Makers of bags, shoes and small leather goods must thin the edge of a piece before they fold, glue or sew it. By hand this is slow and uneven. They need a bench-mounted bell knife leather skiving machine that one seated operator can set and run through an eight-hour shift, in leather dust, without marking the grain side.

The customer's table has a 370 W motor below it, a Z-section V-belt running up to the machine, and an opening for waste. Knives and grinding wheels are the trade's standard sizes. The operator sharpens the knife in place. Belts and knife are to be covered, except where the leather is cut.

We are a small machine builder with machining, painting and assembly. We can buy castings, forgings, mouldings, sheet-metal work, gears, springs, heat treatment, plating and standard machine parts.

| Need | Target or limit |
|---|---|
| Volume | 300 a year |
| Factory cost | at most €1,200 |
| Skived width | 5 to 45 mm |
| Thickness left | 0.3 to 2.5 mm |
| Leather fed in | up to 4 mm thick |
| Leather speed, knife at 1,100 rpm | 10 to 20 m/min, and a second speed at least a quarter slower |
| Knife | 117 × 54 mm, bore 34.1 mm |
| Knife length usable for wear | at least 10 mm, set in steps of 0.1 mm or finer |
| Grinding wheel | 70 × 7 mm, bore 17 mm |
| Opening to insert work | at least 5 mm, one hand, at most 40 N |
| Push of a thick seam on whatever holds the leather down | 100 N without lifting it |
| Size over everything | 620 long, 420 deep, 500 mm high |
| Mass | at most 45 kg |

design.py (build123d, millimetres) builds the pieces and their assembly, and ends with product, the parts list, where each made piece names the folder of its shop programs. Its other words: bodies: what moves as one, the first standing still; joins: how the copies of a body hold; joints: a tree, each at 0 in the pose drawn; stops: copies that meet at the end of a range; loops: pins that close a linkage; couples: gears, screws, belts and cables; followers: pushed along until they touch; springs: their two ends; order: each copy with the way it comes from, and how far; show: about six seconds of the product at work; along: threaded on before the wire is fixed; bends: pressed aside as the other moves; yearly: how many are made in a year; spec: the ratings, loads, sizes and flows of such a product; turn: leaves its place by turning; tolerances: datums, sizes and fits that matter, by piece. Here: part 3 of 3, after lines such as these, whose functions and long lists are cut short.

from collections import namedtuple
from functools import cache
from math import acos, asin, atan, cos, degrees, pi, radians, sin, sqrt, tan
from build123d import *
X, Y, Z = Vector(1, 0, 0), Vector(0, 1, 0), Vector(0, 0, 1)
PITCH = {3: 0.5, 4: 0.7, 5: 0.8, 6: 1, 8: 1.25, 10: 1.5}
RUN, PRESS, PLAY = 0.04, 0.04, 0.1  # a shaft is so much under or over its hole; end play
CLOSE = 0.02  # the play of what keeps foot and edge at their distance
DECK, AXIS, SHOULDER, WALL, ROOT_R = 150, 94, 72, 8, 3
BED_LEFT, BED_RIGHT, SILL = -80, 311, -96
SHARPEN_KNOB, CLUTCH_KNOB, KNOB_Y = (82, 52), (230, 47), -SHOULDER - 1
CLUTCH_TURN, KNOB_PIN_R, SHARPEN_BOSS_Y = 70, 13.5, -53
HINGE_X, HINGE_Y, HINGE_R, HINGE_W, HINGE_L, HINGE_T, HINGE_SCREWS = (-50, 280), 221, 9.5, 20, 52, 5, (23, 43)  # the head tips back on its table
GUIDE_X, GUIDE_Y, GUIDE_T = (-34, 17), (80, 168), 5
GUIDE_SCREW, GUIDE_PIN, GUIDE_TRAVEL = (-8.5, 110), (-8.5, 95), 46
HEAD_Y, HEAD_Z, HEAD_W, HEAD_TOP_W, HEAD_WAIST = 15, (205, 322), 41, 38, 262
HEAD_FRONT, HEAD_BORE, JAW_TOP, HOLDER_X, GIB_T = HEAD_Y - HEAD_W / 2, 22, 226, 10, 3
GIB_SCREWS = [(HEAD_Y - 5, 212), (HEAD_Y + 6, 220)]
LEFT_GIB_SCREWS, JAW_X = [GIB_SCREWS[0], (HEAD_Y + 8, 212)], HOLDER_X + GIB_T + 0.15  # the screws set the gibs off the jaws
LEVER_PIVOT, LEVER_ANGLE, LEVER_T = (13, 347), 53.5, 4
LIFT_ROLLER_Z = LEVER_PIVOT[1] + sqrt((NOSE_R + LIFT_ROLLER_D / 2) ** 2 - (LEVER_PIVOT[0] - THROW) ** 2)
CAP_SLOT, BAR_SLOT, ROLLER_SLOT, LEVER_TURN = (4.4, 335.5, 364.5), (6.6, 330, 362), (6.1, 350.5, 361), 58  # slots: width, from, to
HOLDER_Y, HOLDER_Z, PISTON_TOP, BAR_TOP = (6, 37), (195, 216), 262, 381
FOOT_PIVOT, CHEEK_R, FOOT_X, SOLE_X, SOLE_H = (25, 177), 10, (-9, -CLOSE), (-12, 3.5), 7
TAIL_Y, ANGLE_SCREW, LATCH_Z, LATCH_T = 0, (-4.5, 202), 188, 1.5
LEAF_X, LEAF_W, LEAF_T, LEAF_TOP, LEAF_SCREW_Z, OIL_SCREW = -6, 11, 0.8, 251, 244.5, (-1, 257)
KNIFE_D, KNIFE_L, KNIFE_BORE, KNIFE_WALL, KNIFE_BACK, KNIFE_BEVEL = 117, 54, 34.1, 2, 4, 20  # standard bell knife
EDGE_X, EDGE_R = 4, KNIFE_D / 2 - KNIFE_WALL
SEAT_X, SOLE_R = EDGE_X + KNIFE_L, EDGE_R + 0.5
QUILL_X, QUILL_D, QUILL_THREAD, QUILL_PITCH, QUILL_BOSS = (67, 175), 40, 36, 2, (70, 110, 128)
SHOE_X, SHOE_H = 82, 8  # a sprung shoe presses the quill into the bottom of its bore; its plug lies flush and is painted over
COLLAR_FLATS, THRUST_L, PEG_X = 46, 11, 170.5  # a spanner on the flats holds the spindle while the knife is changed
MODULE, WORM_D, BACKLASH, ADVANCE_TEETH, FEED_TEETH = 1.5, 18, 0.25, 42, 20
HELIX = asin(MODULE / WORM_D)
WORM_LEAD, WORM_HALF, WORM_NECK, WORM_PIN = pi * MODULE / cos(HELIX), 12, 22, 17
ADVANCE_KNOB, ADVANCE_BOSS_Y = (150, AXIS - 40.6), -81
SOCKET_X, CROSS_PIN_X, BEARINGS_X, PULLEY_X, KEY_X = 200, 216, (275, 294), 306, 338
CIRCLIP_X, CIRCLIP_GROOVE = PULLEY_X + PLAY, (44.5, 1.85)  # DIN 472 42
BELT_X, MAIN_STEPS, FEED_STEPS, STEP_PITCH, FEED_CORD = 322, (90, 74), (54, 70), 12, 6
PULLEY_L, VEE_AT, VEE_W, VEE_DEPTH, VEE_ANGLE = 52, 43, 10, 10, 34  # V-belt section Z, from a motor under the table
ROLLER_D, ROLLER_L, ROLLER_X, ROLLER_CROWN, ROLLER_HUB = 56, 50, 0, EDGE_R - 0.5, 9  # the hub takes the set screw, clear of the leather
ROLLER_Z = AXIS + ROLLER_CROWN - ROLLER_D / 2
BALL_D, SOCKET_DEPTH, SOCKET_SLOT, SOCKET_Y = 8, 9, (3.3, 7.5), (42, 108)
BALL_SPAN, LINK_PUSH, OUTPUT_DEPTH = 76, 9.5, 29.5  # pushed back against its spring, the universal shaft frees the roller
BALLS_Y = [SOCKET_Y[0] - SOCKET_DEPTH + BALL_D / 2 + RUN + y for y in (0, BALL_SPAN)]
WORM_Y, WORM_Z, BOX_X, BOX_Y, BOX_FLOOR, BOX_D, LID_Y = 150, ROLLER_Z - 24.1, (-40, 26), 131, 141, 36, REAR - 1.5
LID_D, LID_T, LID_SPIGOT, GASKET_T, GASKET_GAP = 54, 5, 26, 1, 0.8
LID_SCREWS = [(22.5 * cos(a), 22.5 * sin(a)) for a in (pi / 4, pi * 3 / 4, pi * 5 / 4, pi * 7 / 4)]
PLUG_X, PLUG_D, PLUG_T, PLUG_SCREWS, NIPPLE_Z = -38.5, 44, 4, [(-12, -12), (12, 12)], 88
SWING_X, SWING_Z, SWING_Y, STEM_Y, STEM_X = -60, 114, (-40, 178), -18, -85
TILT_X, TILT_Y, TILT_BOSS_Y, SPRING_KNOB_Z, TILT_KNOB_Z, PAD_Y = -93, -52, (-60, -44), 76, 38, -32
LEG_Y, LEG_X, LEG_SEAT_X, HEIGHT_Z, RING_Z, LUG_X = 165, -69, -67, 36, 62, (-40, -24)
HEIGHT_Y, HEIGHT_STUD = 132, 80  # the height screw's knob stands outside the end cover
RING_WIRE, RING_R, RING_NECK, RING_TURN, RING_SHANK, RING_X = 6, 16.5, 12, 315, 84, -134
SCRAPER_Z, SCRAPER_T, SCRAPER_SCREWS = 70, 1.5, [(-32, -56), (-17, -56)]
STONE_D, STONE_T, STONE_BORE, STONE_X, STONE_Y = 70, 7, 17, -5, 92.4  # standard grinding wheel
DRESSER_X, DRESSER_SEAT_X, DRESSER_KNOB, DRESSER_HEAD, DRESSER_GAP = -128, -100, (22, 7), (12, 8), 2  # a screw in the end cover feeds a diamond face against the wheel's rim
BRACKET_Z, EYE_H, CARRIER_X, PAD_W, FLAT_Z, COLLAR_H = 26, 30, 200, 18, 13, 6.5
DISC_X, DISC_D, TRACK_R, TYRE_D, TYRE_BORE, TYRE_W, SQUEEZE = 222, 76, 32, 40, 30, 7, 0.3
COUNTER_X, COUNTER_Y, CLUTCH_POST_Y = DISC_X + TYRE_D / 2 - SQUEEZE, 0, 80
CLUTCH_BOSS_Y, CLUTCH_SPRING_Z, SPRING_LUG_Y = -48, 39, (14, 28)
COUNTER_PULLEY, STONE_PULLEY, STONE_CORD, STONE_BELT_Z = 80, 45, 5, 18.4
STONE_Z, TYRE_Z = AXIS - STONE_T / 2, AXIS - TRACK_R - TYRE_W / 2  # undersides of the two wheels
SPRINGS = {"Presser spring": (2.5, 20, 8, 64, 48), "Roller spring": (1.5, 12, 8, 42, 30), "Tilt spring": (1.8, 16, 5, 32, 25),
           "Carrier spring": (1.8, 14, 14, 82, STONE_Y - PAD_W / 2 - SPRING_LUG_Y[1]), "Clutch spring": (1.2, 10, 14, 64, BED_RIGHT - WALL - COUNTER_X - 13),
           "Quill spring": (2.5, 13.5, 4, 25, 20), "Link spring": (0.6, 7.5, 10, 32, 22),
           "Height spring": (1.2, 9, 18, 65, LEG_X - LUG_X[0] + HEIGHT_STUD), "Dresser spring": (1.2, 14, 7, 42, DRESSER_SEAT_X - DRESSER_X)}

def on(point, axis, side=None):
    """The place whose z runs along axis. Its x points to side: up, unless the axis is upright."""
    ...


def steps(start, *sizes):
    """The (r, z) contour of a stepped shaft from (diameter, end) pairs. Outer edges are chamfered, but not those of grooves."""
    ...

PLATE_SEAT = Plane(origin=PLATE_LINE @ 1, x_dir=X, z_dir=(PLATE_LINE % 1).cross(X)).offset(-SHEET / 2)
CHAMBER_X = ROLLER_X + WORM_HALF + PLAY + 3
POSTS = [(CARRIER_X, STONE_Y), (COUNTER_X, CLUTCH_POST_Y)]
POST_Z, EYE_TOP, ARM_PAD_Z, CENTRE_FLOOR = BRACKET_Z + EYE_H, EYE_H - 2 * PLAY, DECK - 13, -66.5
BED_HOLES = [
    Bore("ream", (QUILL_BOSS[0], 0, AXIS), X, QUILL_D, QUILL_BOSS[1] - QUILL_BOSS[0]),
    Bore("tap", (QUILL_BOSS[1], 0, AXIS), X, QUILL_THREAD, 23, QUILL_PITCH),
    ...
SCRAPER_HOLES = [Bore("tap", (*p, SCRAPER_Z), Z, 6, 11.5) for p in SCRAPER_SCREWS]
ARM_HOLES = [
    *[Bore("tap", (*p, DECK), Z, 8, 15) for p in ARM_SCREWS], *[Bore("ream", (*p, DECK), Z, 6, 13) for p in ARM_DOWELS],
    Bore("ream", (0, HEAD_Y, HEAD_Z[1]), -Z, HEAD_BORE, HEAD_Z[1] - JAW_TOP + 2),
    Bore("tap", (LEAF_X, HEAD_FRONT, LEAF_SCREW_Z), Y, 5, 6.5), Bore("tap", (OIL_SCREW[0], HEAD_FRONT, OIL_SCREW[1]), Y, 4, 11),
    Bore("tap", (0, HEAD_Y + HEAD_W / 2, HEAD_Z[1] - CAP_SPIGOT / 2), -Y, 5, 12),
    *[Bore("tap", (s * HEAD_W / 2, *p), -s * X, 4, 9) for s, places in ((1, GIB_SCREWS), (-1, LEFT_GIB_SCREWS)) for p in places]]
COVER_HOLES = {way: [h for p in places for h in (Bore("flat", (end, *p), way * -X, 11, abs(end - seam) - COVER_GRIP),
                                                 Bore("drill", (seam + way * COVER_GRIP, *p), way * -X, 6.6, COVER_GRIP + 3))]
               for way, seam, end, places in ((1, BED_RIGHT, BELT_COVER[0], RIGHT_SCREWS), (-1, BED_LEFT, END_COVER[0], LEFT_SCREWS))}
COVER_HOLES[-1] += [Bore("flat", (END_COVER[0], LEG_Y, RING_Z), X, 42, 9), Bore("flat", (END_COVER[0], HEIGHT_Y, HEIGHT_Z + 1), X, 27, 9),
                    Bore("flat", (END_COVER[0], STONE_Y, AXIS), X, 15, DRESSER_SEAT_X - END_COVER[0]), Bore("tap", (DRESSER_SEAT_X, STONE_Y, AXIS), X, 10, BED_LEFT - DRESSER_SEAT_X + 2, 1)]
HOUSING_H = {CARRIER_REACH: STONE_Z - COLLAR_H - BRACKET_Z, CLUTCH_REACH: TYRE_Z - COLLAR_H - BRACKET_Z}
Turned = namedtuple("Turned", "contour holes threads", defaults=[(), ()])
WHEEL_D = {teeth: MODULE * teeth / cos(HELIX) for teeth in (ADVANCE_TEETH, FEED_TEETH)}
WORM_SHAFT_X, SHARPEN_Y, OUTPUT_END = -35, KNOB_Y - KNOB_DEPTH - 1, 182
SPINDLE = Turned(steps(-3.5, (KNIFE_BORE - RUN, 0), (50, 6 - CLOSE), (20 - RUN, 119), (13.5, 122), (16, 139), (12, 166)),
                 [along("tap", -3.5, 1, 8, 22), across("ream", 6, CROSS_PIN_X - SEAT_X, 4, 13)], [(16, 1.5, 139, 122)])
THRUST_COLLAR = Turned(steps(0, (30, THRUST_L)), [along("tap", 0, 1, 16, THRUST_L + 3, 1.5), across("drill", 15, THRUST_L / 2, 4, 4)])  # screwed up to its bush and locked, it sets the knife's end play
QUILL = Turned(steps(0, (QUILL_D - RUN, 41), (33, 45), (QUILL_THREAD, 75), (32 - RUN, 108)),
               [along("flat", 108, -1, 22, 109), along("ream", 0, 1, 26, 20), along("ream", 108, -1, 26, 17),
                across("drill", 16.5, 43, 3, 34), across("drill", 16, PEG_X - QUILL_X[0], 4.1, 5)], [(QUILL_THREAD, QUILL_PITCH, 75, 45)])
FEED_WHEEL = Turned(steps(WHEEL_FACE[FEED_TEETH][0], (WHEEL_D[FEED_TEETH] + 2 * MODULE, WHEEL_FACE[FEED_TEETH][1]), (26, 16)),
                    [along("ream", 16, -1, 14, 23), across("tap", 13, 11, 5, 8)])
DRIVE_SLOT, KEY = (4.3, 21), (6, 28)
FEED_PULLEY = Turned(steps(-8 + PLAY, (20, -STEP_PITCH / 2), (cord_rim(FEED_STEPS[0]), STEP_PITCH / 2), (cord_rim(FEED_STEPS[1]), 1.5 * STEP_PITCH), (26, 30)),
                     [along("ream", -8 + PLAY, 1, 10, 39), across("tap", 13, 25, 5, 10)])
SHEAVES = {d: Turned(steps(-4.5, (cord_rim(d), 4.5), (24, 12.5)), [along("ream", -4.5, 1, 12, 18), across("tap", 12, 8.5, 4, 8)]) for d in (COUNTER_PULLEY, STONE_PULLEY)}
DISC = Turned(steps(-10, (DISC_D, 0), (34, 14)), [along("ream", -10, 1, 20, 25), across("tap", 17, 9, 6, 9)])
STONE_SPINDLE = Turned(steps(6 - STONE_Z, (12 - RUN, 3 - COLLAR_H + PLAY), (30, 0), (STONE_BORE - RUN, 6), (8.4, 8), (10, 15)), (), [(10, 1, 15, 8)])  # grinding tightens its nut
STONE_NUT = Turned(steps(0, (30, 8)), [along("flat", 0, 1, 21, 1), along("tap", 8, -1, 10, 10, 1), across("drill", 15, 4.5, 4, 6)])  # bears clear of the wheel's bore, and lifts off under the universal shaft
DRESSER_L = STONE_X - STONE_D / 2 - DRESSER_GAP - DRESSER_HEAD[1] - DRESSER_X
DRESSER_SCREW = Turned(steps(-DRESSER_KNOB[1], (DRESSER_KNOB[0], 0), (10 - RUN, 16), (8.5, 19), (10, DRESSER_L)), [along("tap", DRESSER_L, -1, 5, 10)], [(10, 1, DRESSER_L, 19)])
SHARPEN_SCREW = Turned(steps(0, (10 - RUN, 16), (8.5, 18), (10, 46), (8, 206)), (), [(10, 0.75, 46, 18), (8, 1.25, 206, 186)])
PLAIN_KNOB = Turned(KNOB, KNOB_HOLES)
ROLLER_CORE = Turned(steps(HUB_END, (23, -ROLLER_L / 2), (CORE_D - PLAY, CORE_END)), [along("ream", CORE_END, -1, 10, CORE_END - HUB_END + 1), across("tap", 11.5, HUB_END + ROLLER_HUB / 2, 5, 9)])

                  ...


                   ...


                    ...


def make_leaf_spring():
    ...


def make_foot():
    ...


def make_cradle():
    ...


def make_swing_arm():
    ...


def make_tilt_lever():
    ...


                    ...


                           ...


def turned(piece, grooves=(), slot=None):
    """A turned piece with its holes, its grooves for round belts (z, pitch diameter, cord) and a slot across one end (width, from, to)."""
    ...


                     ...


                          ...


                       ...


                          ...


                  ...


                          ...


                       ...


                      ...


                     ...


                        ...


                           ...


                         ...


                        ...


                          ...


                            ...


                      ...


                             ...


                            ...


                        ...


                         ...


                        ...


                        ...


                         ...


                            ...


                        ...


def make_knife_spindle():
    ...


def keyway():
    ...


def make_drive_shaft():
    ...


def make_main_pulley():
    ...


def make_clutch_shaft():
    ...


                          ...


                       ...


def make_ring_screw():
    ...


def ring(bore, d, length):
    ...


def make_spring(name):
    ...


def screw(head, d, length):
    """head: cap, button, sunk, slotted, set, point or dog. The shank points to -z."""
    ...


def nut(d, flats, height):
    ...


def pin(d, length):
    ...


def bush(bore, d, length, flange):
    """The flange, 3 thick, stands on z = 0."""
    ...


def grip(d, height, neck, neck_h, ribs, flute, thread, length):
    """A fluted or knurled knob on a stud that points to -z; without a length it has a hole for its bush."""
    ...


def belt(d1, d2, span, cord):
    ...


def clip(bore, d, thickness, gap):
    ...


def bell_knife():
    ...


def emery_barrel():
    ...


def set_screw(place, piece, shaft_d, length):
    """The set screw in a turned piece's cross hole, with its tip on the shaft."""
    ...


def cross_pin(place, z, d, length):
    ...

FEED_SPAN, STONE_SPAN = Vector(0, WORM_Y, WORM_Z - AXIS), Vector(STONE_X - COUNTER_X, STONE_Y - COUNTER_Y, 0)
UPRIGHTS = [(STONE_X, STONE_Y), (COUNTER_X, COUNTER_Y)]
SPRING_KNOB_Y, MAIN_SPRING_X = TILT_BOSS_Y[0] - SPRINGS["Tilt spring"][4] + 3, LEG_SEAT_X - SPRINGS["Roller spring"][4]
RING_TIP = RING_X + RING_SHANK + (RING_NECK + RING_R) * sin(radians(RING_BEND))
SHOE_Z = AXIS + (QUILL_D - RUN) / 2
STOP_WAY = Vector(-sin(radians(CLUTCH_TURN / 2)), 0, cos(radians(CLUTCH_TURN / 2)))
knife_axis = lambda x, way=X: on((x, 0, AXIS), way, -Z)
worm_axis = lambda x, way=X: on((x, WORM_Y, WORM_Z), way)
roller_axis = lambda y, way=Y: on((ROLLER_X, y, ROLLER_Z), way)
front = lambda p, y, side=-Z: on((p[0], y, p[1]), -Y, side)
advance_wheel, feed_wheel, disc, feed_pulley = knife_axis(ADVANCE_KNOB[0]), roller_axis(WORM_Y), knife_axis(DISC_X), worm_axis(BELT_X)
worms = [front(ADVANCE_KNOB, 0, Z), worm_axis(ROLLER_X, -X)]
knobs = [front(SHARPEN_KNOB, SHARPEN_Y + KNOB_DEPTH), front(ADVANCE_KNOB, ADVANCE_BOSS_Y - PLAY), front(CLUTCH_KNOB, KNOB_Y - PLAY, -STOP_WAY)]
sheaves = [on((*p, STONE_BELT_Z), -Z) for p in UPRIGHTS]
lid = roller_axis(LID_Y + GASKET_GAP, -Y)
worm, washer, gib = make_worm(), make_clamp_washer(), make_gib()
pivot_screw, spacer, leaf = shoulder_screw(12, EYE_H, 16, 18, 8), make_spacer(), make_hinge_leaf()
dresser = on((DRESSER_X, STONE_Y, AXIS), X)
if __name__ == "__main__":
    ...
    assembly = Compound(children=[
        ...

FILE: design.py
        *[on((HOLDER_X + GIB_T + 10, *p), X) * screw("dog", 4, 12) for p in GIB_SCREWS],  # Gib screw
        *[on((HEAD_W / 2, *p), X) * nut(4, 7, 2.2) for p in GIB_SCREWS],  # Gib locknut

        *[on((-HOLDER_X - GIB_T - 6, *p), -X) * screw("dog", 4, 8) for p in LEFT_GIB_SCREWS],  # Left gib screw
        Pos() * make_foot(),  # Foot-1
        on((0, *FOOT_PIVOT), X) * make_foot_pin(),  # Foot pin-1
        on((HOLDER_X - RUN, FOOT_PIVOT[0], LATCH_Z), X, Y) * make_latch(),  # Latch-1
        on((HOLDER_X - RUN + LATCH_T, FOOT_PIVOT[0], LATCH_Z), X) * grip(16, 9.5, 8, 6, 24, 1.2, 4, 10),  # Latch screw-1

        on((ANGLE_SCREW[0], TAIL_Y + 50, ANGLE_SCREW[1]), Y) * grip(16, 9.5, 9, 3, 24, 1.2, 5, 50),  # Angle screw-1
        on((ANGLE_SCREW[0], HOLDER_Y[1], ANGLE_SCREW[1]), Y) * nut(5, 8, 2.5),  # Angle locknut-1
        Pos(LEAF_X) * make_leaf_spring(),  # Leaf spring-1
        front((LEAF_X, LEAF_SCREW_Z), HEAD_FRONT - LEAF_T) * screw("slotted", 5, 6),  # Leaf screw-1
        front(OIL_SCREW, HEAD_FRONT) * screw("slotted", 4, 6),  # Oil screw-1
        knife_axis(EDGE_X) * bell_knife(),  # Bell knife-1
        *[p * washer for p in (knife_axis(SEAT_X - KNIFE_BACK, -X), knife_axis(PULLEY_X + PULLEY_L))],  # Clamp washer
        *[p * screw("sunk", 8, 25) for p in (knife_axis(SEAT_X - KNIFE_BACK - 6, -X), knife_axis(PULLEY_X + PULLEY_L + 6))],  # Clamp screw
        knife_axis(SEAT_X) * make_knife_spindle(),  # Knife spindle-1
        knife_axis(QUILL_X[1] + 3 + CLOSE) * make_thrust_collar(),  # Thrust collar-1
        knife_axis(QUILL_X[1] + 3 + CLOSE + THRUST_L) * nut(16, 24, 8),  # Spindle nut-1
        cross_pin(knife_axis(0), CROSS_PIN_X, 4, 18),  # Coupling pin-1
        knife_axis(QUILL_X[0]) * make_quill(),  # Quill-1
        knife_axis(QUILL_X[0], -X) * bush(20, 26, 20, 32),  # Spindle bush-1
        knife_axis(QUILL_X[1] + 3, -X) * ring(20, 26, 20),  # Rear bush-1
        Pos(SHOE_X, 0, SHOE_Z) * make_quill_shoe(),  # Quill shoe-1
        Pos(SHOE_X, 0, SHOE_Z + SHOE_H) * make_spring("Quill spring"),  # Quill spring-1
        Pos(SHOE_X, 0, SHOE_Z + SHOE_H + SPRINGS["Quill spring"][4] + 8) * screw("set", 16, 8),  # Shoe plug-1
        advance_wheel * make_advance_wheel(),  # Advance wheel-1
        on((PEG_X, 0, AXIS - 24), -Z) * screw("cap", 4, 10),  # Wheel screw-1
        *[p * worm for p in worms],  # Worm
        *[cross_pin(p, WORM_PIN, 3, 16) for p in worms],  # Worm pin
        worms[0] * make_advance_shaft(),  # Advance shaft-1
        knobs[0] * make_sharpening_knob(),  # Sharpening knob-1
        knobs[1] * make_advance_knob(),  # Advance knob-1
        knobs[2] * make_clutch_knob(),  # Clutch knob-1
        knobs[1] * Pos(0, 0, 20) * ring(5.3, 10, 1),  # Knob washer-1
        knobs[1] * Pos(0, 0, 21) * screw("cap", 5, 12),  # Knob screw-1
        knobs[2] * Pos(-KNOB_PIN_R, 0, -3) * pin(5, 24),  # Stop pin-1
        knife_axis(SOCKET_X) * make_drive_shaft(),  # Drive shaft-1
        *[knife_axis(x) * ring(20, 27, 12) for x in BEARINGS_X],  # Inner ring
        *[knife_axis(x) * ring(27.4, 42, 12) for x in BEARINGS_X],  # Outer ring
        *[knife_axis(x + 12) * spacer for x in BEARINGS_X],  # Spacer
        knife_axis(CIRCLIP_X) * clip(37, CIRCLIP_GROOVE[0], 1.75, 7),  # Circlip-1
        knife_axis(SOCKET_X) * extrude(keyway(), KEY[0], dir=Y),  # Key-1
        knife_axis(PULLEY_X) * Rot(0, 0, 90) * make_main_pulley(),  # Main pulley-1
        on((BELT_X, 0, AXIS), X, FEED_SPAN) * belt(MAIN_STEPS[0], FEED_STEPS[0], FEED_SPAN.length, FEED_CORD),  # Feed belt-1
        feed_pulley * make_feed_pulley(),  # Feed pulley-1
        worm_axis(WORM_SHAFT_X) * make_worm_shaft(),  # Worm shaft-1
        *[p * bush(10, 16, 10, 22) for p in (worm_axis(CHAMBER_X, -X), worm_axis(BED_RIGHT))],  # Worm bush
        worm_axis(PLUG_X) * make_worm_plug(),  # Worm plug-1
        *[on((PLUG_X - PLUG_T, WORM_Y + u, WORM_Z + v), -X) * screw("cap", 4, 12) for u, v in PLUG_SCREWS],  # Plug screw
        feed_wheel * make_feed_wheel(),  # Feed wheel-1
        roller_axis(SOCKET_Y[1]) * make_output_shaft(),  # Output shaft-1
        *[p * bush(14, 20, 14, 26) for p in (roller_axis(BOX_FLOOR), lid * Pos(0, 0, LID_SPIGOT))],  # Output bush
        lid * make_gasket(),  # Gasket-1
        lid * make_worm_lid(),  # Worm lid-1
        *[lid * on((*p, -LID_T), -Z) * screw("cap", 4, 12) for p in LID_SCREWS],  # Lid screw
        roller_axis(BALLS_Y[0]) * make_universal_shaft(),  # Universal shaft-1
        *[cross_pin(roller_axis(y), 0, 3, 12) for y in BALLS_Y],  # Ball pin
        roller_axis(SOCKET_Y[1] + OUTPUT_DEPTH, -Y) * make_spring("Link spring"),  # Link spring-1
        roller_axis(0) * make_roller_axle(),  # Roller axle-1
        roller_axis(0) * make_roller_core(),  # Roller core-1
        roller_axis(0) * emery_barrel(),  # Feed roller-1
        Pos(0, 0, ROLLER_Z) * make_cradle(),  # Cradle-1
        on((0, STEM_Y, ROLLER_Z), X) * make_cradle_stem(),  # Cradle stem-1
        Pos() * make_swing_arm(),  # Swing arm-1
        *[on((SWING_X, y + way * 26.3, SWING_Z), way * Y) * screw("point", 8, 30) for y, way in zip(SWING_Y, (-1, 1))],  # Centre screw
        on((SWING_X, LID_Y, SWING_Z), Y) * nut(8, 13, 4),  # Centre locknut-1
        Pos() * make_tilt_lever(),  # Tilt lever-1
        *[front((TILT_X, z), y) * grip(23, 13, 12, 3, 20, 1.8, 6, 60) for y, z in ((PAD_Y - 60, TILT_KNOB_Z), (SPRING_KNOB_Y, SPRING_KNOB_Z))],  # Tilt screw
        front((TILT_X, SPRING_KNOB_Z), TILT_BOSS_Y[0]) * make_spring("Tilt spring"),  # Tilt spring-1
        front((TILT_X, TILT_KNOB_Z), TILT_BOSS_Y[0]) * nut(6, 10, 18),  # Locknut-1
        on((LUG_X[0] - HEIGHT_STUD, HEIGHT_Y, HEIGHT_Z), -X) * grip(23, 13, 12, 3, 20, 1.8, 6, HEIGHT_STUD),  # Height screw-1
        on((LEG_X, HEIGHT_Y, HEIGHT_Z), -X) * make_spring("Height spring"),  # Height spring-1
        on((RING_TIP, LEG_Y, RING_Z), -X, Y) * make_ring_screw(),  # Ring screw-1
        on((MAIN_SPRING_X, LEG_Y, RING_Z), -X) * ring(6.4, 18, 1.6),  # Spring seat-1
        on((MAIN_SPRING_X - 1.6, LEG_Y, RING_Z), -X) * nut(6, 10, 7),  # Seat nut-1
        on((LEG_SEAT_X, LEG_Y, RING_Z), -X) * make_spring("Roller spring"),  # Roller spring-1
        Pos(0, 0, SCRAPER_Z - SCRAPER_T) * make_scraper(),  # Scraper-1
        *[on((*p, SCRAPER_Z - SCRAPER_T), -Z) * screw("cap", 6, 10) for p in SCRAPER_SCREWS],  # Scraper screw
        on((*POSTS[0], BRACKET_Z), Z, -X) * make_carrier(),  # Carrier-1
        on((*POSTS[1], BRACKET_Z), Z, -Y) * make_clutch_bracket(),  # Clutch bracket-1
        *[on((*p, POST_Z), -Z) * pivot_screw for p in POSTS],  # Pivot screw
        *[on((*p, z), way) * bush(12, 18, 12, 24) for p, high in zip(UPRIGHTS, HOUSING_H.values()) for z, way in ((BRACKET_Z + high, Z), (BRACKET_Z, -Z))],  # Upright bush
        Pos(*UPRIGHTS[0], STONE_Z) * make_stone_spindle(),  # Stone spindle-1
        Pos(*UPRIGHTS[1], TYRE_Z) * make_counter_spindle(),  # Counter spindle-1
        Pos(*UPRIGHTS[0], STONE_Z + STONE_T) * make_wheel_nut(),  # Wheel nut-1
        Pos(*UPRIGHTS[0], STONE_Z) * ring(STONE_BORE, STONE_D, STONE_T),  # Grinding wheel-1
        dresser * make_dresser_screw(),  # Dresser screw-1
        dresser * make_spring("Dresser spring"),  # Dresser spring-1
        dresser * Pos(0, 0, DRESSER_L) * turned(Turned(steps(-8, (5, 0), DRESSER_HEAD))),  # Dresser-1
        Pos(*UPRIGHTS[1], TYRE_Z) * ring(TYRE_BORE, TYRE_D, TYRE_W),  # Tyre-1
        sheaves[0] * make_stone_pulley(),  # Stone pulley-1
        sheaves[1] * make_counter_pulley(),  # Counter pulley-1
        on((*UPRIGHTS[1], STONE_BELT_Z), Z, STONE_SPAN) * belt(COUNTER_PULLEY, STONE_PULLEY, STONE_SPAN.length, STONE_CORD),  # Sharpener belt-1
        disc * make_clutch_disc(),  # Clutch disc-1
        on((CLUTCH_KNOB[0], 0, CLUTCH_KNOB[1]), Y, X) * make_clutch_shaft(),  # Clutch shaft-1
        on((CLUTCH_KNOB[0], CLUTCH_BOSS_Y + PLAY, CLUTCH_KNOB[1]), Y) * clip(7, 14, 0.9, 5.8),  # Shaft clip-1
        on((BED_RIGHT - WALL, COUNTER_Y, CLUTCH_SPRING_Z), -X) * make_spring("Clutch spring"),  # Clutch spring-1
        on((BED_RIGHT, COUNTER_Y, CLUTCH_SPRING_Z), X) * screw("cap", 6, 30),  # Spring guide screw-1
        on((SHARPEN_KNOB[0], SHARPEN_Y, SHARPEN_KNOB[1]), Y) * make_sharpening_screw(),  # Sharpening screw-1
        on((SHARPEN_KNOB[0], SPRING_LUG_Y[1], SHARPEN_KNOB[1]), Y) * make_spring("Carrier spring"),  # Carrier spring-1
        on((SHARPEN_KNOB[0], STONE_Y + PAD_W / 2, SHARPEN_KNOB[1]), Y) * ring(8.4, 16, 1.6),  # Carrier washer-1
        on((SHARPEN_KNOB[0], STONE_Y + PAD_W / 2 + 1.6, SHARPEN_KNOB[1]), Y) * nut(8, 13, 9.2),  # Carrier nut-1
        *[set_screw(p, PLAIN_KNOB, 10 - RUN, 5) for p in knobs],  # Knob set screw
        *[set_screw(*s, 6) for s in ((feed_wheel, FEED_WHEEL, 14 - RUN), (feed_pulley, FEED_PULLEY, 10 - RUN), (roller_axis(0), ROLLER_CORE, 10 - RUN))],  # Set screw
        Pos(TILT_X, STEM_Y, ROLLER_Z + 6 + (12 - RUN) / 2) * screw("set", 5, 6),  # Set screw-4
        *[set_screw(p, SHEAVES[STONE_PULLEY], 12 - RUN, 6) for p in sheaves],  # Pulley set screw
        set_screw(disc, DISC, 20 - RUN, 6),  # Disc set screw-1
    ])

IRON, ALLOY, BAR_ALLOY, SHEET_STEEL = "cast iron", "aluminium A356", "aluminium 6061-T6", "mild steel S235"
C45, TOUGH, EASY, BRONZE = "steel C45", "alloy steel 42CrMo4", "free-cutting steel 11SMnPb30", "phosphor bronze"
CASE = "case-hardening steel 16MnCr5"
GREY, DARK, BLACK, STEEL = "#999ca1 paint", "#45443f paint", "blackened steel", "steel"
thread = lambda male, d, pitch, a, b: {"male": male, "d": d, "pitch": pitch, "from": list(a), "to": list(b)}
stud = lambda d, length: [thread(True, d, PITCH[d], (0, 0, 0), (0, 0, -length))]


def made(material, finish, *names, **more):
    return {name: {"folder": name.lower().replace(" ", "_"), "material": material, "finish": finish, **more} for name in names}


def unit(name, material, finish, grams, **more):
    return {"bought": name, "material": material, "finish": finish, "grams": grams, **more}


def planned(holes, threads=()):
    return [thread(False, h.d, h.pitch or PITCH[h.d], h.at, Vector(h.at) + h.axis * h.depth) for h in holes if h.kind == "tap"] + [thread(True, d, p, (0, 0, a), (0, 0, b)) for d, p, a, b in threads]


pieces = {
    **made(IRON, GREY, "Bed", "Arm", "Swing arm", "Carrier", "Clutch bracket"), **made(IRON, DARK, "Tilt lever"), **made(ALLOY, GREY, "Belt cover", "End cover"),
    **made(SHEET_STEEL, BLACK, "Work plate", "Latch", "Hinge leaf"), **made(SHEET_STEEL, "zinc steel", "Guide"), **made(C45, BLACK, "Knife cover", "Holder"),
    **made(C45, "#77726b steel", "Foot"), **made(C45, STEEL, "Presser bar", "Knife spindle", "Quill", "Drive shaft", "Worm shaft", "Output shaft", "Universal shaft", "Roller axle", "Cradle stem", "Stone spindle", "Counter spindle", "Roller core", "Thrust collar"),
    **made(EASY, BLACK, "Cap", "Foot pin", "Clamp washer", "Advance shaft", "Clutch shaft", "Sharpening screw", "Spacer", "Wheel nut", "Worm lid", "Clutch disc", "Dresser screw"),
    **made(BAR_ALLOY, "#3c3b39 anodised aluminium", "Sharpening knob", "Advance knob", "Clutch knob"),
    **made(BAR_ALLOY, "aluminium", "Main pulley", "Feed pulley", "Counter pulley", "Stone pulley"),
    **made(BRONZE, "bronze", "Advance wheel", "Feed wheel", "Worm plug", "Cradle", "Quill shoe"), **made("brass C260", "brass", "Gib"), **made(CASE, "hardened steel", "Worm"), **made("copper", "copper", "Oil pipe"),
    **made("spring steel", BLACK, "Scraper", *SPRINGS), **made("spring steel", BLACK, "Leaf spring", "Guide finger", flexible=True), **made(TOUGH, BLACK, "Lift lever", "Ring screw"), **made("rubber NBR", "black rubber", "Gasket"),
    **{name: {"bought": size, "finish": BLACK} for name, size in {
        "Arm screw": "ISO4762 M8x25", "Cover screw": "ISO4762 M6x40", "Plate screw": "ISO7380 M4x10", "Rear plate screw": "ISO10642 M3x8", "Guide screw": "ISO7380 M5x12",
        "Cap set screw": "ISO4026 M5x8 thread lock", "Clamp screw": "ISO10642 M8x25", "Lid screw": "ISO4762 M4x12 thread lock", "Scraper screw": "ISO4762 M6x10 thread lock",
        "Spring guide screw": "ISO4762 M6x30 thread lock", "Knob set screw": "ISO4026 M5x5 thread lock", "Set screw": "ISO4026 M5x6 thread lock", "Pulley set screw": "ISO4026 M4x6 thread lock",
        "Disc set screw": "ISO4026 M6x6 thread lock", "Wheel screw": "ISO4762 M4x10 thread lock", "Plug screw": "ISO4762 M4x12 thread lock", "Finger screw": "ISO7380 M3x5 thread lock",
        "Gib locknut": "ISO4035 M4", "Angle locknut": "ISO4035 M5", "Centre locknut": "ISO4035 M8"}.items()},
    **{name: {"bought": size} for name, size in {
        "Arm dowel": "ISO2338 6x24", "Cover stud": "ISO4026 M6x25 thread lock", "Knob screw": "ISO4762 M5x12", "Guide washer": "ISO7089 M5", "Knob washer": "ISO7089 M5", "Carrier washer": "ISO7089 M8",
        "Spindle nut": "ISO4035 M16x1.5", "Seat nut": "ISO7040 M6", "Carrier nut": "ISO7040 M8", "Inner ring": "BEARING 6004", "Outer ring": "BEARING 6004", "Shaft clip": "DIN6799 7"}.items()},
    **{name: unit("slotted spring pin ISO 8752 3 x 16", "spring steel", BLACK, 0.5) for name in ("Holder pin", "Worm pin")},
    **{name: unit(f"grooved pin {size}", "steel", STEEL, grams) for name, size, grams in (
        ("Guide pin", "ISO 8745 5 x 12", 1.8), ("Lever pin", "ISO 8745 5 x 20", 3), ("Stop pin", "ISO 8745 5 x 24", 3.6), ("Coupling pin", "ISO 8742 4 x 18", 1.7), ("Ball pin", "ISO 8742 3 x 12", 0.6))},
    **{name: unit(f"dog point set screw ISO 4028 M4x{length}{lock}", "steel", BLACK, 0.07 * length, threads=stud(4, length - 2)) for name, length, lock in (("Gib screw", 12, ""), ("Left gib screw", 8, ", thread lock"))},

    **{name: unit(f"flanged sintered bush {size}", "sintered bronze", "bronze", grams) for name, size, grams in (
        ("Spindle bush", "20 x 26 x 20", 34), ("Worm bush", "10 x 16 x 10", 11), ("Output bush", "14 x 20 x 14", 19), ("Upright bush", "12 x 18 x 12", 15))},
    "Rear bush": unit("sintered bronze bush 20 x 26 x 20", "sintered bronze", "bronze", 29),
    "Bell knife": unit("bell knife 117 x 54, bore 34.1, hardened and ground", "hardened steel", "hardened steel", 550),
    "Feed roller": unit("emery feed barrel for skiving machines, 56 x 50, bore 20", "bonded emery", "#6f6a66 stone", 210),
    "Dresser": unit("multi-grain diamond dresser 12 x 8 with stud M5x8, thread lock", "steel", STEEL, 8, threads=stud(5, 8)),
    "Lift roller": unit("hardened dowel pin 6 m6 x 12, steel, ISO 8734", "hardened steel", STEEL, 2.6),
    "Shoe plug": unit("taper screw plug DIN906 M16x1.5, steel, hexagon socket 8, thread lock", "steel", GREY, 9, threads=[thread(True, 16, 1.5, (0, 0, 0), (0, 0, -8))]),
    "Grease nipple": unit("cone-head grease nipple M6x1", "zinc steel", "zinc steel", 3.1, threads=stud(6, 5.5)),
    "Hinge eye": unit("swing bolt DIN 444 B M8x30, 8.8, thread lock", "steel", BLACK, 22, threads=[thread(True, 8, 1.25, (0, 0, -10), (0, 0, -30))]),
    "Hinge screw": unit("shoulder screw 8 x 10, M6, ISO 7379, 12.9, thread lock", "alloy steel 12.9", BLACK, 11, threads=[thread(True, 6, 1, (0, 0, -2), (0, 0, -11))]),

    "Locknut": unit("long hexagon nut DIN 6334 M6x18", "steel", BLACK, 8, threads=[thread(False, 6, 1, (0, 0, 0), (0, 0, 18))]),
    "Oiler": unit("press-in ball oiler DIN 3410 F 8", "brass", "chrome", 3),
    "Cover knob": unit("fluted knob 24 with through bush M6", "PA6", "black plastic", 4),
    "Cover knob bush": unit("fluted knob 24 with through bush M6", "brass", "brass", 6, threads=[thread(False, 6, 1, (0, 0, 0), (0, 0, 14))]),
    "Thickness screw": unit("fluted knob 22 with stud M6x35", "steel", BLACK, 12, threads=stud(6, 35)),
    "Latch screw": unit("knurled thumb screw DIN 464 M4x10", "steel", BLACK, 8, threads=stud(4, 10)),
    "Angle screw": unit("knurled knob 16 with stud M5x50", "steel", BLACK, 10, threads=stud(5, 50)),
    "Tilt screw": unit("knurled knob 23 with stud M6x60", "steel", "black plastic", 17, threads=stud(6, 60)),
    "Height screw": unit("knurled knob 23 with stud M6x80", "steel", "black plastic", 21, threads=stud(6, HEIGHT_STUD)),
    "Leaf screw": unit("slotted pan head screw ISO 1580 M5x6", "steel", BLACK, 2.2, threads=stud(5, 6)),
    "Oil screw": unit("slotted pan head screw ISO 1580 M4x6", "steel", BLACK, 1.3, threads=stud(4, 6)),
    "Centre screw": unit("cone point set screw ISO 4027 M8x30, 45H, with a nylon locking patch", "hardened steel", BLACK, 9, threads=stud(8, 26)),
    "Pivot screw": unit("shoulder screw 12 x 30, M10, ISO 7379, 12.9, thread lock", "alloy steel 12.9", BLACK, 49, threads=[thread(True, 10, 1.5, (0, 0, -3), (0, 0, -16))]),
    "Spring seat": unit("large washer ISO 7093 M6", "steel", "zinc steel", 2.8),
    "Circlip": unit("bore circlip DIN 472 42 x 1.75, groove 44.5 x 1.85", "spring steel", BLACK, 5.4, flexible=True),
    "Key": unit("round-ended key DIN 6885 A 6x6x28", C45, STEEL, 7.6),
    "Feed belt": unit("welded round belt 6 x 500", "TPU", "green", 17),
    "Sharpener belt": unit("welded round belt 5 x 690", "TPU", "green", 15),
    "Tyre": unit("polyurethane friction ring 40 x 30 x 7, 90 Shore A", "TPU", "black rubber", 4.5),
    "Grinding wheel": unit("grinding wheel 70 x 7 x 17 with paper blotters, aluminium oxide", "vitrified aluminium oxide", "pink", 55)}
for name, (holes, threads) in {"Bed": (BED_HOLES + SCRAPER_HOLES, ()), "Arm": (ARM_HOLES, ()), "End cover": (COVER_HOLES[-1], ()), "Dresser screw": DRESSER_SCREW[1:], "Knife spindle": SPINDLE[1:], "Thrust collar": THRUST_COLLAR[1:],
                               "Quill": QUILL[1:], "Sharpening screw": SHARPEN_SCREW[1:], "Stone spindle": STONE_SPINDLE[1:], "Wheel nut": STONE_NUT[1:], "Ring screw": ((), [(RING_WIRE, PITCH[RING_WIRE], 0, RING_SHANK - 2)])}.items():
    pieces[name]["threads"] = planned(holes, threads)


def copies(text):
    """'Gib-1-2, Cap' is Gib-1, Gib-2 and Cap-1."""
    return [f"{name}-{n}" for name, *numbers in (item.split("-") for item in text.split(", ")) for n in numbers or "1"]


def joint(name, kind, parent, body, at, axis, span=None, **more):
    return {"name": name, "type": kind, "on": parent, "moves": body, "at": list(at), "axis": list(axis), **({"range": span} if span else {}), **more}


def put(text, way=None, travel=0, **more):
    return {"put": [text] if text[0] == "@" else copies(text), **({"from": list(way), "travel": travel} if way else {}), **more}


def via(text, *moves, **more):
    return put(text, path=[list(move) for move in moves], **more)


group = lambda name, *steps: {"group": name, "steps": list(steps)}
join = lambda how, text, other: [[a, b, how] for a in copies(text) for b in copies(other)]
spring = lambda name, body, at, other, way: {"copy": name + "-1", "from": [body, list(at)], "to": [other, list(Vector(at) + way * SPRINGS[name][4])]}
ROLLER_AT, SCREW_AT = (ROLLER_X, 0, ROLLER_Z), (SHARPEN_KNOB[0], KNOB_Y, SHARPEN_KNOB[1])
WHEEL_LEAD = pi * WHEEL_D[FEED_TEETH] / tan(HELIX)

product = {
    "name": "Bell knife leather skiving machine", "yearly": 300, "pieces": pieces,
    # Washers are counted with the screws that they lie under
    "bodies": {"frame": ["Bed-1"], **{body: copies(text) for body, text in {
        "drive": "Drive shaft, Inner ring-1-2, Spacer-1-2, Key, Main pulley, Clamp washer-2, Clamp screw-2, Clutch disc, Disc set screw",
        "spindle": "Knife spindle, Bell knife, Clamp washer, Clamp screw, Thrust collar, Spindle nut, Coupling pin",
        "quill": "Quill, Spindle bush, Rear bush, Advance wheel, Wheel screw",
        "advance": "Advance shaft, Worm, Worm pin, Advance knob, Knob washer, Knob screw, Knob set screw-2",
        "worm": "Worm shaft, Worm-2, Worm pin-2, Feed pulley, Set screw-2", "output": "Output shaft, Feed wheel, Set screw", "link": "Universal shaft, Ball pin-1-2",
        "swing": "Swing arm", "cradle": "Cradle, Cradle stem, Tilt lever, Set screw-4", "locknut": "Locknut", "roller": "Feed roller, Roller core, Roller axle, Set screw-3",
        "height screw": "Height screw", "tilt screw": "Tilt screw", "spring knob": "Tilt screw-2", "ring": "Ring screw, Spring seat, Seat nut",
        "lever": "Lift lever", "bar": "Presser bar, Holder, Holder pin, Latch, Latch screw, Angle locknut", "lift roller": "Lift roller", "thickness screw": "Thickness screw", "angle screw": "Angle screw", "foot": "Foot, Foot pin",
        "left hinge": "Hinge leaf, Hinge screw", "right hinge": "Hinge leaf-2, Hinge screw-2", "dresser": "Dresser screw, Dresser",
        "guide": "Guide, Guide finger, Finger screw-1-2", "guide screw": "Guide screw, Guide washer",
        "carrier": "Carrier, Upright bush-1-2", "stone": "Stone spindle, Grinding wheel, Wheel nut, Stone pulley, Pulley set screw",
        "bracket": "Clutch bracket, Upright bush-3-4", "counter": "Counter spindle, Tyre, Counter pulley, Pulley set screw-2",
        "cam": "Clutch shaft, Shaft clip, Clutch knob, Stop pin, Knob set screw-3", "sharpening screw": "Sharpening screw, Sharpening knob, Knob set screw, Carrier washer, Carrier nut"}.items()}},
    # The bearings' outer rings slide into the bed, between its shoulder and the circlip. Bushes and grooved pins have their interference as sold.
    "joins": [*join("press", "Arm dowel-1-2, Oiler, Guide pin, Worm bush-1-2, Output bush", "Bed"), *join("press", "Output bush-2", "Worm lid"),
              *join("glue", "Oil pipe", "Oiler"), *join("glue", "Feed roller", "Roller core"), *join("press", "Foot pin", "Foot"),
              *join("press", "Lever pin", "Cap"), *join("press", "Presser bar, Holder pin", "Holder"), *join("press", "Spindle bush, Rear bush", "Quill"), *join("press", "Coupling pin", "Knife spindle"),
              *join("press", "Worm pin", "Worm"), *join("press", "Worm pin-2", "Worm-2"), *join("press", "Stop pin", "Clutch knob"), *join("press", "Inner ring-1-2", "Drive shaft"),
              *join("press", "Ball pin-1-2", "Universal shaft"), *join("glue", "Tyre", "Counter spindle"), *join("press", "Cradle stem", "Cradle"), *join("press", "Upright bush-1-2", "Carrier"), *join("press", "Upright bush-3-4", "Clutch bracket")],
    "joints": [
        # The V-belt and its 370 W motor belong to the table.
        joint("drive", "hinge", "frame", "drive", (BEARINGS_X[1], 0, AXIS), -X),
        # As the knife is ground shorter the quill follows it for 14, until its wheel meets the bed; the ranges are those of a new knife
        joint("quill", "screw", "frame", "quill", (QUILL_BOSS[1], 0, AXIS), -X, [-360, 180], pitch=QUILL_PITCH),
        joint("knife", "slide", "drive", "spindle", (CROSS_PIN_X, 0, AXIS), -X, [-2, 1]),
        joint("advance", "hinge", "frame", "advance", (ADVANCE_KNOB[0], -SHOULDER + 20, ADVANCE_KNOB[1]), -Y),
        joint("worm", "hinge", "frame", "worm", (CHAMBER_X, WORM_Y, WORM_Z), -X),
        joint("output", "hinge", "frame", "output", (ROLLER_X, BOX_FLOOR, ROLLER_Z), Y),
        joint("link", "ball", "output", "link", (ROLLER_X, BALLS_Y[1], ROLLER_Z), Y, {"tilt": [-0.5, 0.5], "lean": [-4.5, 4.5], "turn": [-1, 1]}),
        joint("swing", "hinge", "frame", "swing", (SWING_X, SWING_Y[0], SWING_Z), Y, [0, 5], holds_by="load"),
        joint("tilt", "hinge", "swing", "cradle", (SWING_X, STEM_Y, ROLLER_Z), X, [-3, 0], holds_by="load"),
        joint("roller", "hinge", "cradle", "roller", ROLLER_AT, Y),
        joint("roller height", "screw", "swing", "height screw", (LEG_X, HEIGHT_Y, HEIGHT_Z), X, [-240, 1080], pitch=1, after={"swing": 2.5}),
        joint("roller tilt", "screw", "cradle", "tilt screw", (TILT_X, TILT_Y, TILT_KNOB_Z), Y, [-720, 1440], pitch=1, after={"tilt": -3, "swing": 0, "tilt lock": 1440}),
        joint("tilt lock", "screw", "tilt screw", "locknut", (TILT_X, TILT_BOSS_Y[0], TILT_KNOB_Z), -Y, [0, 1440], pitch=1),
        joint("tilt pressure", "screw", "swing", "spring knob", (TILT_X, PAD_Y, SPRING_KNOB_Z), Y, [-720, 1080], pitch=1),
        joint("roller pressure", "screw", "frame", "ring", (LUG_X[0], LEG_Y, RING_Z), X, [-1440, 1440], pitch=1),
        joint("lever", "hinge", "frame", "lever", (LEVER_PIVOT[0], HEAD_Y, LEVER_PIVOT[1]), Y, [0, LEVER_TURN], holds_by=copies("Lift roller, Lift lever")),
        joint("lift", "slide", "frame", "bar", (0, HEAD_Y, JAW_TOP + 20), Z, [-0.4, 9]),
        joint("thickness", "screw", "bar", "thickness screw", (0, HEAD_Y, BAR_TOP - 12), -Z, [-120, 1080], pitch=1),
        joint("lift roller", "slide", "bar", "lift roller", (0, HEAD_Y, LIFT_ROLLER_Z), Z, [-3.1, 0.4]),
        joint("foot", "hinge", "bar", "foot", (HOLDER_X / 2, *FOOT_PIVOT), -X, [-1, 8]),
        joint("bevel", "screw", "bar", "angle screw", (ANGLE_SCREW[0], HOLDER_Y[1], ANGLE_SCREW[1]), Y, [-180, 1530], pitch=0.8, after={"thickness": 720}),
        joint("guide clamp", "screw", "frame", "guide screw", (*GUIDE_SCREW, DECK), Z, [0, 180], pitch=0.8),
        joint("guide", "slide", "frame", "guide", (*GUIDE_SCREW, DECK + GUIDE_T / 2), -Y, [0, GUIDE_TRAVEL], after={"guide clamp": 180}, holds_by=copies("Guide washer, Guide")),
        # The carrier goes on to 2 degrees as the wheel wears to 60 across; the ranges are those of a new wheel
        joint("carrier", "hinge", "frame", "carrier", (*POSTS[0], POST_Z - EYE_H / 2), Z, [-0.5, 0.6]),
        joint("sharpen", "screw", "frame", "sharpening screw", SCREW_AT, -Y, [-480, 525], pitch=0.75),
        joint("dress", "screw", "frame", "dresser", (DRESSER_SEAT_X, STONE_Y, AXIS), X, [0, 360 * DRESSER_GAP], pitch=1),
        joint("stone", "hinge", "carrier", "stone", (*UPRIGHTS[0], POST_Z), Z),
        joint("bracket", "hinge", "frame", "bracket", (*POSTS[1], POST_Z - EYE_H / 2), Z, [0, 0.9]),
        # Off, the bracket presses on the round of the cam. On, it stands just clear of the flat, and keeps the knob within 7 degrees.
        joint("clutch", "hinge", "frame", "cam", (CLUTCH_KNOB[0], KNOB_Y + 14, CLUTCH_KNOB[1]), Y, [0, CLUTCH_TURN], holds_by=copies("Clutch shaft, Clutch bracket")),
        joint("counter", "hinge", "bracket", "counter", (*UPRIGHTS[1], CLUTCH_SPRING_Z), Z),
        *[joint(name, "hinge", "frame", name, (x, HINGE_Y, HINGE_R), X, [0, 118], holds_by="hand") for name, x in zip(("left hinge", "right hinge"), HINGE_X)]],
    "stops": [{"joint": name, "at": at, "between": copies(text)} for name, at, text in (
        ("lever", 0, "Lift lever, Cap"), ("lever", LEVER_TURN, "Lift lever, Cap"), ("guide", 0, "Guide, Guide pin"), ("guide", GUIDE_TRAVEL, "Guide, Guide screw"),
        ("clutch", 0, "Stop pin, Bed"), ("clutch", CLUTCH_TURN, "Stop pin, Bed"), ("quill", -360, "Quill, Bed"), ("sharpen", -480, "Sharpening knob, Bed"), ("sharpen", 525, "Grinding wheel, Bell knife"),
        ("dress", 360 * DRESSER_GAP, "Dresser, Grinding wheel"), ("swing", 0, "Height screw, Bed"), ("tilt", 0, "Tilt screw, Swing arm"))],
    "loops": [{"between": ["quill", "spindle"], "at": [QUILL_X[0] + 8, 0, AXIS], "axis": list(X)},
              {"between": ["roller", "link"], "type": "slot", "at": [ROLLER_X, BALLS_Y[0], ROLLER_Z], "axis": list(Z), "along": list(Y)}],
    "couples": [{"follows": "quill", "drive": "advance", "ratio": 1 / ADVANCE_TEETH, "between": copies("Advance wheel, Worm")},
                {"follows": "worm", "drive": "drive", "between": copies("Feed pulley, Main pulley"), "belt": "Feed belt-1"},
                {"follows": "output", "drive": "worm", "ratio": 1 / FEED_TEETH, "between": copies("Feed wheel, Worm-2")},
                {"follows": "roller", "drive": "output", "ratio": 1, "between": copies("Roller axle, Ball pin")},
                {"follows": "counter", "drive": "drive", "ratio": 2 * TRACK_R / TYRE_D, "between": copies("Tyre, Clutch disc"), "friction": True},
                {"follows": "stone", "drive": "counter", "between": copies("Stone pulley, Counter pulley"), "belt": "Sharpener belt-1"}],
    "followers": [{"joint": name, "between": copies(text), "toward": toward} for name, text, toward in (
        ("lift roller", "Lift roller, Thickness screw", 1), ("lift", "Lift roller, Lift lever", -1), ("foot", "Foot, Angle screw", 1),
        ("carrier", "Carrier, Carrier washer", -1), ("bracket", "Clutch bracket, Clutch shaft", -1))],
    "bends": [copies("Leaf spring, Foot"), copies("Guide finger, Work plate")],
    # The arm's dowel holes are reamed through both castings at assembly; the programs ream each to size
    "tolerances": {"together": [["Bed", "Arm"]],
                   "Bed": {"general": "ISO 2768-mK", "features": [{"at": [QUILL_BOSS[0] + 20, 0, AXIS], "d": QUILL_D, "size": "H7"}, {"at": [BEARINGS_X[1], 0, AXIS], "d": 42, "size": "JS7"}]},
                   "Quill": {"features": [{"at": [QUILL_D / 2, 0, 20], "size": "h7"}]}},
    "spec": {"size": [554, 380, 438], "grams": 37500, "rpm": 1100,
             "work": [{"drive": "lever", "by": "hand", "out": "lift", "travel": 5, "newtons": 20}],
             "loads": [{"on": "Foot-1", "newtons": 100, "way": list(Z)}, {"on": "Feed roller-1", "newtons": 100, "way": list(-Z)},
                       {"joint": "drive", "newton_metres": 3.5}, {"joint": "lever", "newtons": 150}]},
    "springs": [spring("Presser spring", "bar", (0, HEAD_Y, PISTON_TOP), "frame", Z), spring("Roller spring", "swing", (LEG_SEAT_X, LEG_Y, RING_Z), "ring", -X),
                spring("Tilt spring", "cradle", (TILT_X, TILT_BOSS_Y[0], SPRING_KNOB_Z), "spring knob", -Y),
                spring("Carrier spring", "frame", (SHARPEN_KNOB[0], SPRING_LUG_Y[1], SHARPEN_KNOB[1]), "carrier", Y),
                spring("Clutch spring", "frame", (BED_RIGHT - WALL, COUNTER_Y, CLUTCH_SPRING_Z), "bracket", -X),
                spring("Quill spring", "frame", (SHOE_X, 0, SHOE_Z + SHOE_H), "frame", Z), spring("Link spring", "output", (ROLLER_X, SOCKET_Y[1] + OUTPUT_DEPTH, ROLLER_Z), "link", -Y),
                spring("Height spring", "swing", (LEG_X, HEIGHT_Y, HEIGHT_Z), "height screw", -X), spring("Dresser spring", "dresser", (DRESSER_X, STONE_Y, AXIS), "frame", X)],
    "order": [
        put("Bed"), put("Worm bush", -X, 130), put("Worm bush-2", X, 20), put("Output bush", Y, 90), put("Oiler, Guide pin, Arm dowel-1-2", Z, 20), via("Oil pipe", -Z * 5, X * 30, -Z * 160),
        put("Hinge eye-1-2, Grease nipple", Y, 30), put("Hinge leaf-1-2", Y, 20), put("Hinge screw-1-2", -X, 30),
        group("bar", put("Holder"), put("Presser bar", Z, 20), put("Holder pin", X, 30)),
        group("arm", put("Arm"), put("@bar", -Z, 240), put("Gib-1-2", -Y, 50), put("Gib screw-1-2", X, 20), put("Gib locknut-1-2", X, 20), put("Left gib screw-1-2", -X, 20), put("Presser spring", Z, 130),
              put("Lift roller", Y, 20), put("Cap", Z, 90), put("Cap set screw", Y, 20), put("Lift lever", X, 40), put("Lever pin", -Y, 30), put("Thickness screw", Z, 40), put("Oil screw", -Y, 20),
              put("Angle locknut", Y, 20), put("Angle screw", Y, 50)),
        put("@arm", Z, 40), put("Arm screw-1-2-3", -Z, 170),
        group("quill", put("Quill"), put("Spindle bush", -X, 30), put("Rear bush", X, 30)),
        via("Advance wheel", X * 22, -Z * 140), put("@quill", -X, 290), put("Wheel screw", -Z, 90),
        put("Quill shoe", Z, 50), put("Quill spring", Z, 50), put("Shoe plug", Z, 20), put("Knife spindle", -X, 330),
        via("Thrust collar", X * 50, -Z * 120), via("Spindle nut", X * 40, -Z * 120), put("Coupling pin", -Z, 120),
        put("Worm", -Z, 80), put("Advance shaft", -Y, 110), put("Worm pin", -Z, 80),

        group("drive", put("Drive shaft"), put("Inner ring, Outer ring", X, 100), put("Spacer", X, 90), put("Inner ring-2, Outer ring-2", X, 80), put("Spacer-2", X, 70), put("Key", Y, 10)),
        via("Clutch disc", X * 14, -Z * 160), put("@drive", X, 130), put("Circlip", X, 60), put("Disc set screw", -Z, 100),
        put("Main pulley", X, 60), put("Clamp washer-2", X, 10), put("Clamp screw-2", X, 30),
        group("worm", put("Worm shaft"), put("Worm-2", -X, 60), put("Worm pin-2", Z, 20)),
        put("@worm", -X, 460), put("Worm plug", -X, 90), put("Plug screw-1-2", -X, 70), put("Feed pulley", X, 50), put("Set screw-2", Z, 30), put("Feed belt", in_place="wound"),
        group("stone", put("Carrier"), put("Upright bush", Z, 30), put("Upright bush-2", -Z, 30), put("Stone spindle", Z, 80), put("Grinding wheel", Z, 30), put("Wheel nut", Z, 20),
              put("Stone pulley", -Z, 30), put("Pulley set screw", X, 30)),
        group("counter", put("Clutch bracket"), put("Upright bush-3", Z, 30), put("Upright bush-4", -Z, 30), put("Counter spindle", Z, 80), put("Tyre", Z, 30)),
        put("@stone", -Z, 120), put("@counter", -Z, 120), put("Clutch spring", -Z, 60), put("Spring guide screw", X, 90),
        put("Counter pulley", -Z, 30), via("Pulley set screw-2", X * 8, -Z * 20), put("Pivot screw-1-2", -Z, 100), put("Carrier spring", -Z, 70),

        put("Clutch shaft", -Y, 110), put("Shaft clip", -Z, 60), put("Sharpening screw", -Y, 220), via("Carrier washer", Y * 20, -Z * 70), via("Carrier nut", Y * 20, -Z * 70),
        via("Bell knife", -X * 4, -Z * 170), put("Clamp washer", -X, 170), put("Clamp screw", -X, 170), put("Scraper", -X, 150), put("Scraper screw-1-2", -Z, 90), put("Sharpener belt", in_place="wound"),
        group("output", put("Output shaft"), put("Feed wheel", Y, 50), put("Set screw", Z, 20), put("Link spring", -Y, 40)),
        via("@output", Y * 14, Y * 100, lead=-WHEEL_LEAD, at=list(ROLLER_AT)),
        group("lid", put("Worm lid"), put("Output bush-2", -Y, 20), put("Gasket", -Y, 40)), put("@lid", Y, 50), put("Lid screw-1-2-3-4", Y, 20),
        group("link", put("Universal shaft"), put("Ball pin-1-2", Z, 20)), via("@link", -Y * 10, -X * 110), put("Centre screw-2", Y, 40), put("Centre locknut", Y, 20),
        group("roller", put("Roller core"), put("Feed roller", Y, 60)),
        group("cradle", put("Cradle"), put("Cradle stem", -X, 20), put("@roller", X, 50), put("Roller axle", Y, 80), put("Set screw-3", Z, 30)),
        group("swing", put("Swing arm"), put("@cradle", X, 80), put("Tilt lever", -X, 30), put("Set screw-4", Z, 20),
              put("Height spring", -X, 10), put("Height screw", -X, 100)),
        via("@swing", (0, -4, -3), -X * 130, aside={name: list(Y * LINK_PUSH) for name in copies("Universal shaft, Ball pin-1-2")}), put("Centre screw", -Y, 40),
        group("ring", put("Ring screw"), put("Seat nut", X, 90), put("Spring seat", X, 90), put("Roller spring", X, 90)), put("@ring", -X, 90),
        group("dial", put("Clutch knob"), put("Stop pin", Y, 20)), put("@dial", -Y, 30), put("Sharpening knob, Advance knob", -Y, 30), put("Knob washer", -Y, 10), put("Knob screw", -Y, 20),
        via("Knob set screw-1-2", -Z * 15, -Y * 30), via("Knob set screw-3", -STOP_WAY * 15, -Y * 30),
        put("Cover stud", -Y, 20), via("Knife cover", Z * 12, -Y * 170), put("Cover knob, Cover knob bush", -Y, 20),
        group("foot", put("Foot"), put("Foot pin", -X, 30)), put("@foot", -X, 110),
        put("Latch", Y, 20, turn={"at": [HOLDER_X, FOOT_PIVOT[0], LATCH_Z], "axis": list(X), "angle": 70}), put("Latch screw", X, 20), put("Leaf spring", -Y, 20), put("Leaf screw", -Y, 20),
        via("Work plate", Z * 4, -X * 90), put("Plate screw-1-2", PLATE_SEAT.z_dir, 15), put("Rear plate screw-1-2", Z, 15),
        put("Guide", Z, 10), via("Guide finger", Z * 2, -X * 70), put("Finger screw-1-2", Z, 10), put("Guide washer", Z, 10), put("Guide screw", Z, 20),
        group("end", put("End cover"), put("Dresser spring", -X, 40), put("Dresser screw", -X, 100), put("Dresser", X, 20)),
        put("Belt cover", X, 100), put("@end", -X, 130), put("Cover screw-1-2", X, 100), put("Cover screw-3-4", -X, 60),
        group("tilt", put("Tilt screw"), put("Locknut", Y, 60)), put("@tilt", -Y, 70), put("Tilt spring", -Y, 40), put("Tilt screw-2", -Y, 70)],
    "show": [{"move": {"lever": LEVER_TURN}, "seconds": 0.8}, {"move": {"lever": 0}, "seconds": 0.8}, {"move": {"drive": 2160, "sharpen": 515}, "seconds": 3.5, "steady": True},
             {"move": {"sharpen": 0, "clutch": CLUTCH_TURN}, "seconds": 1}]}
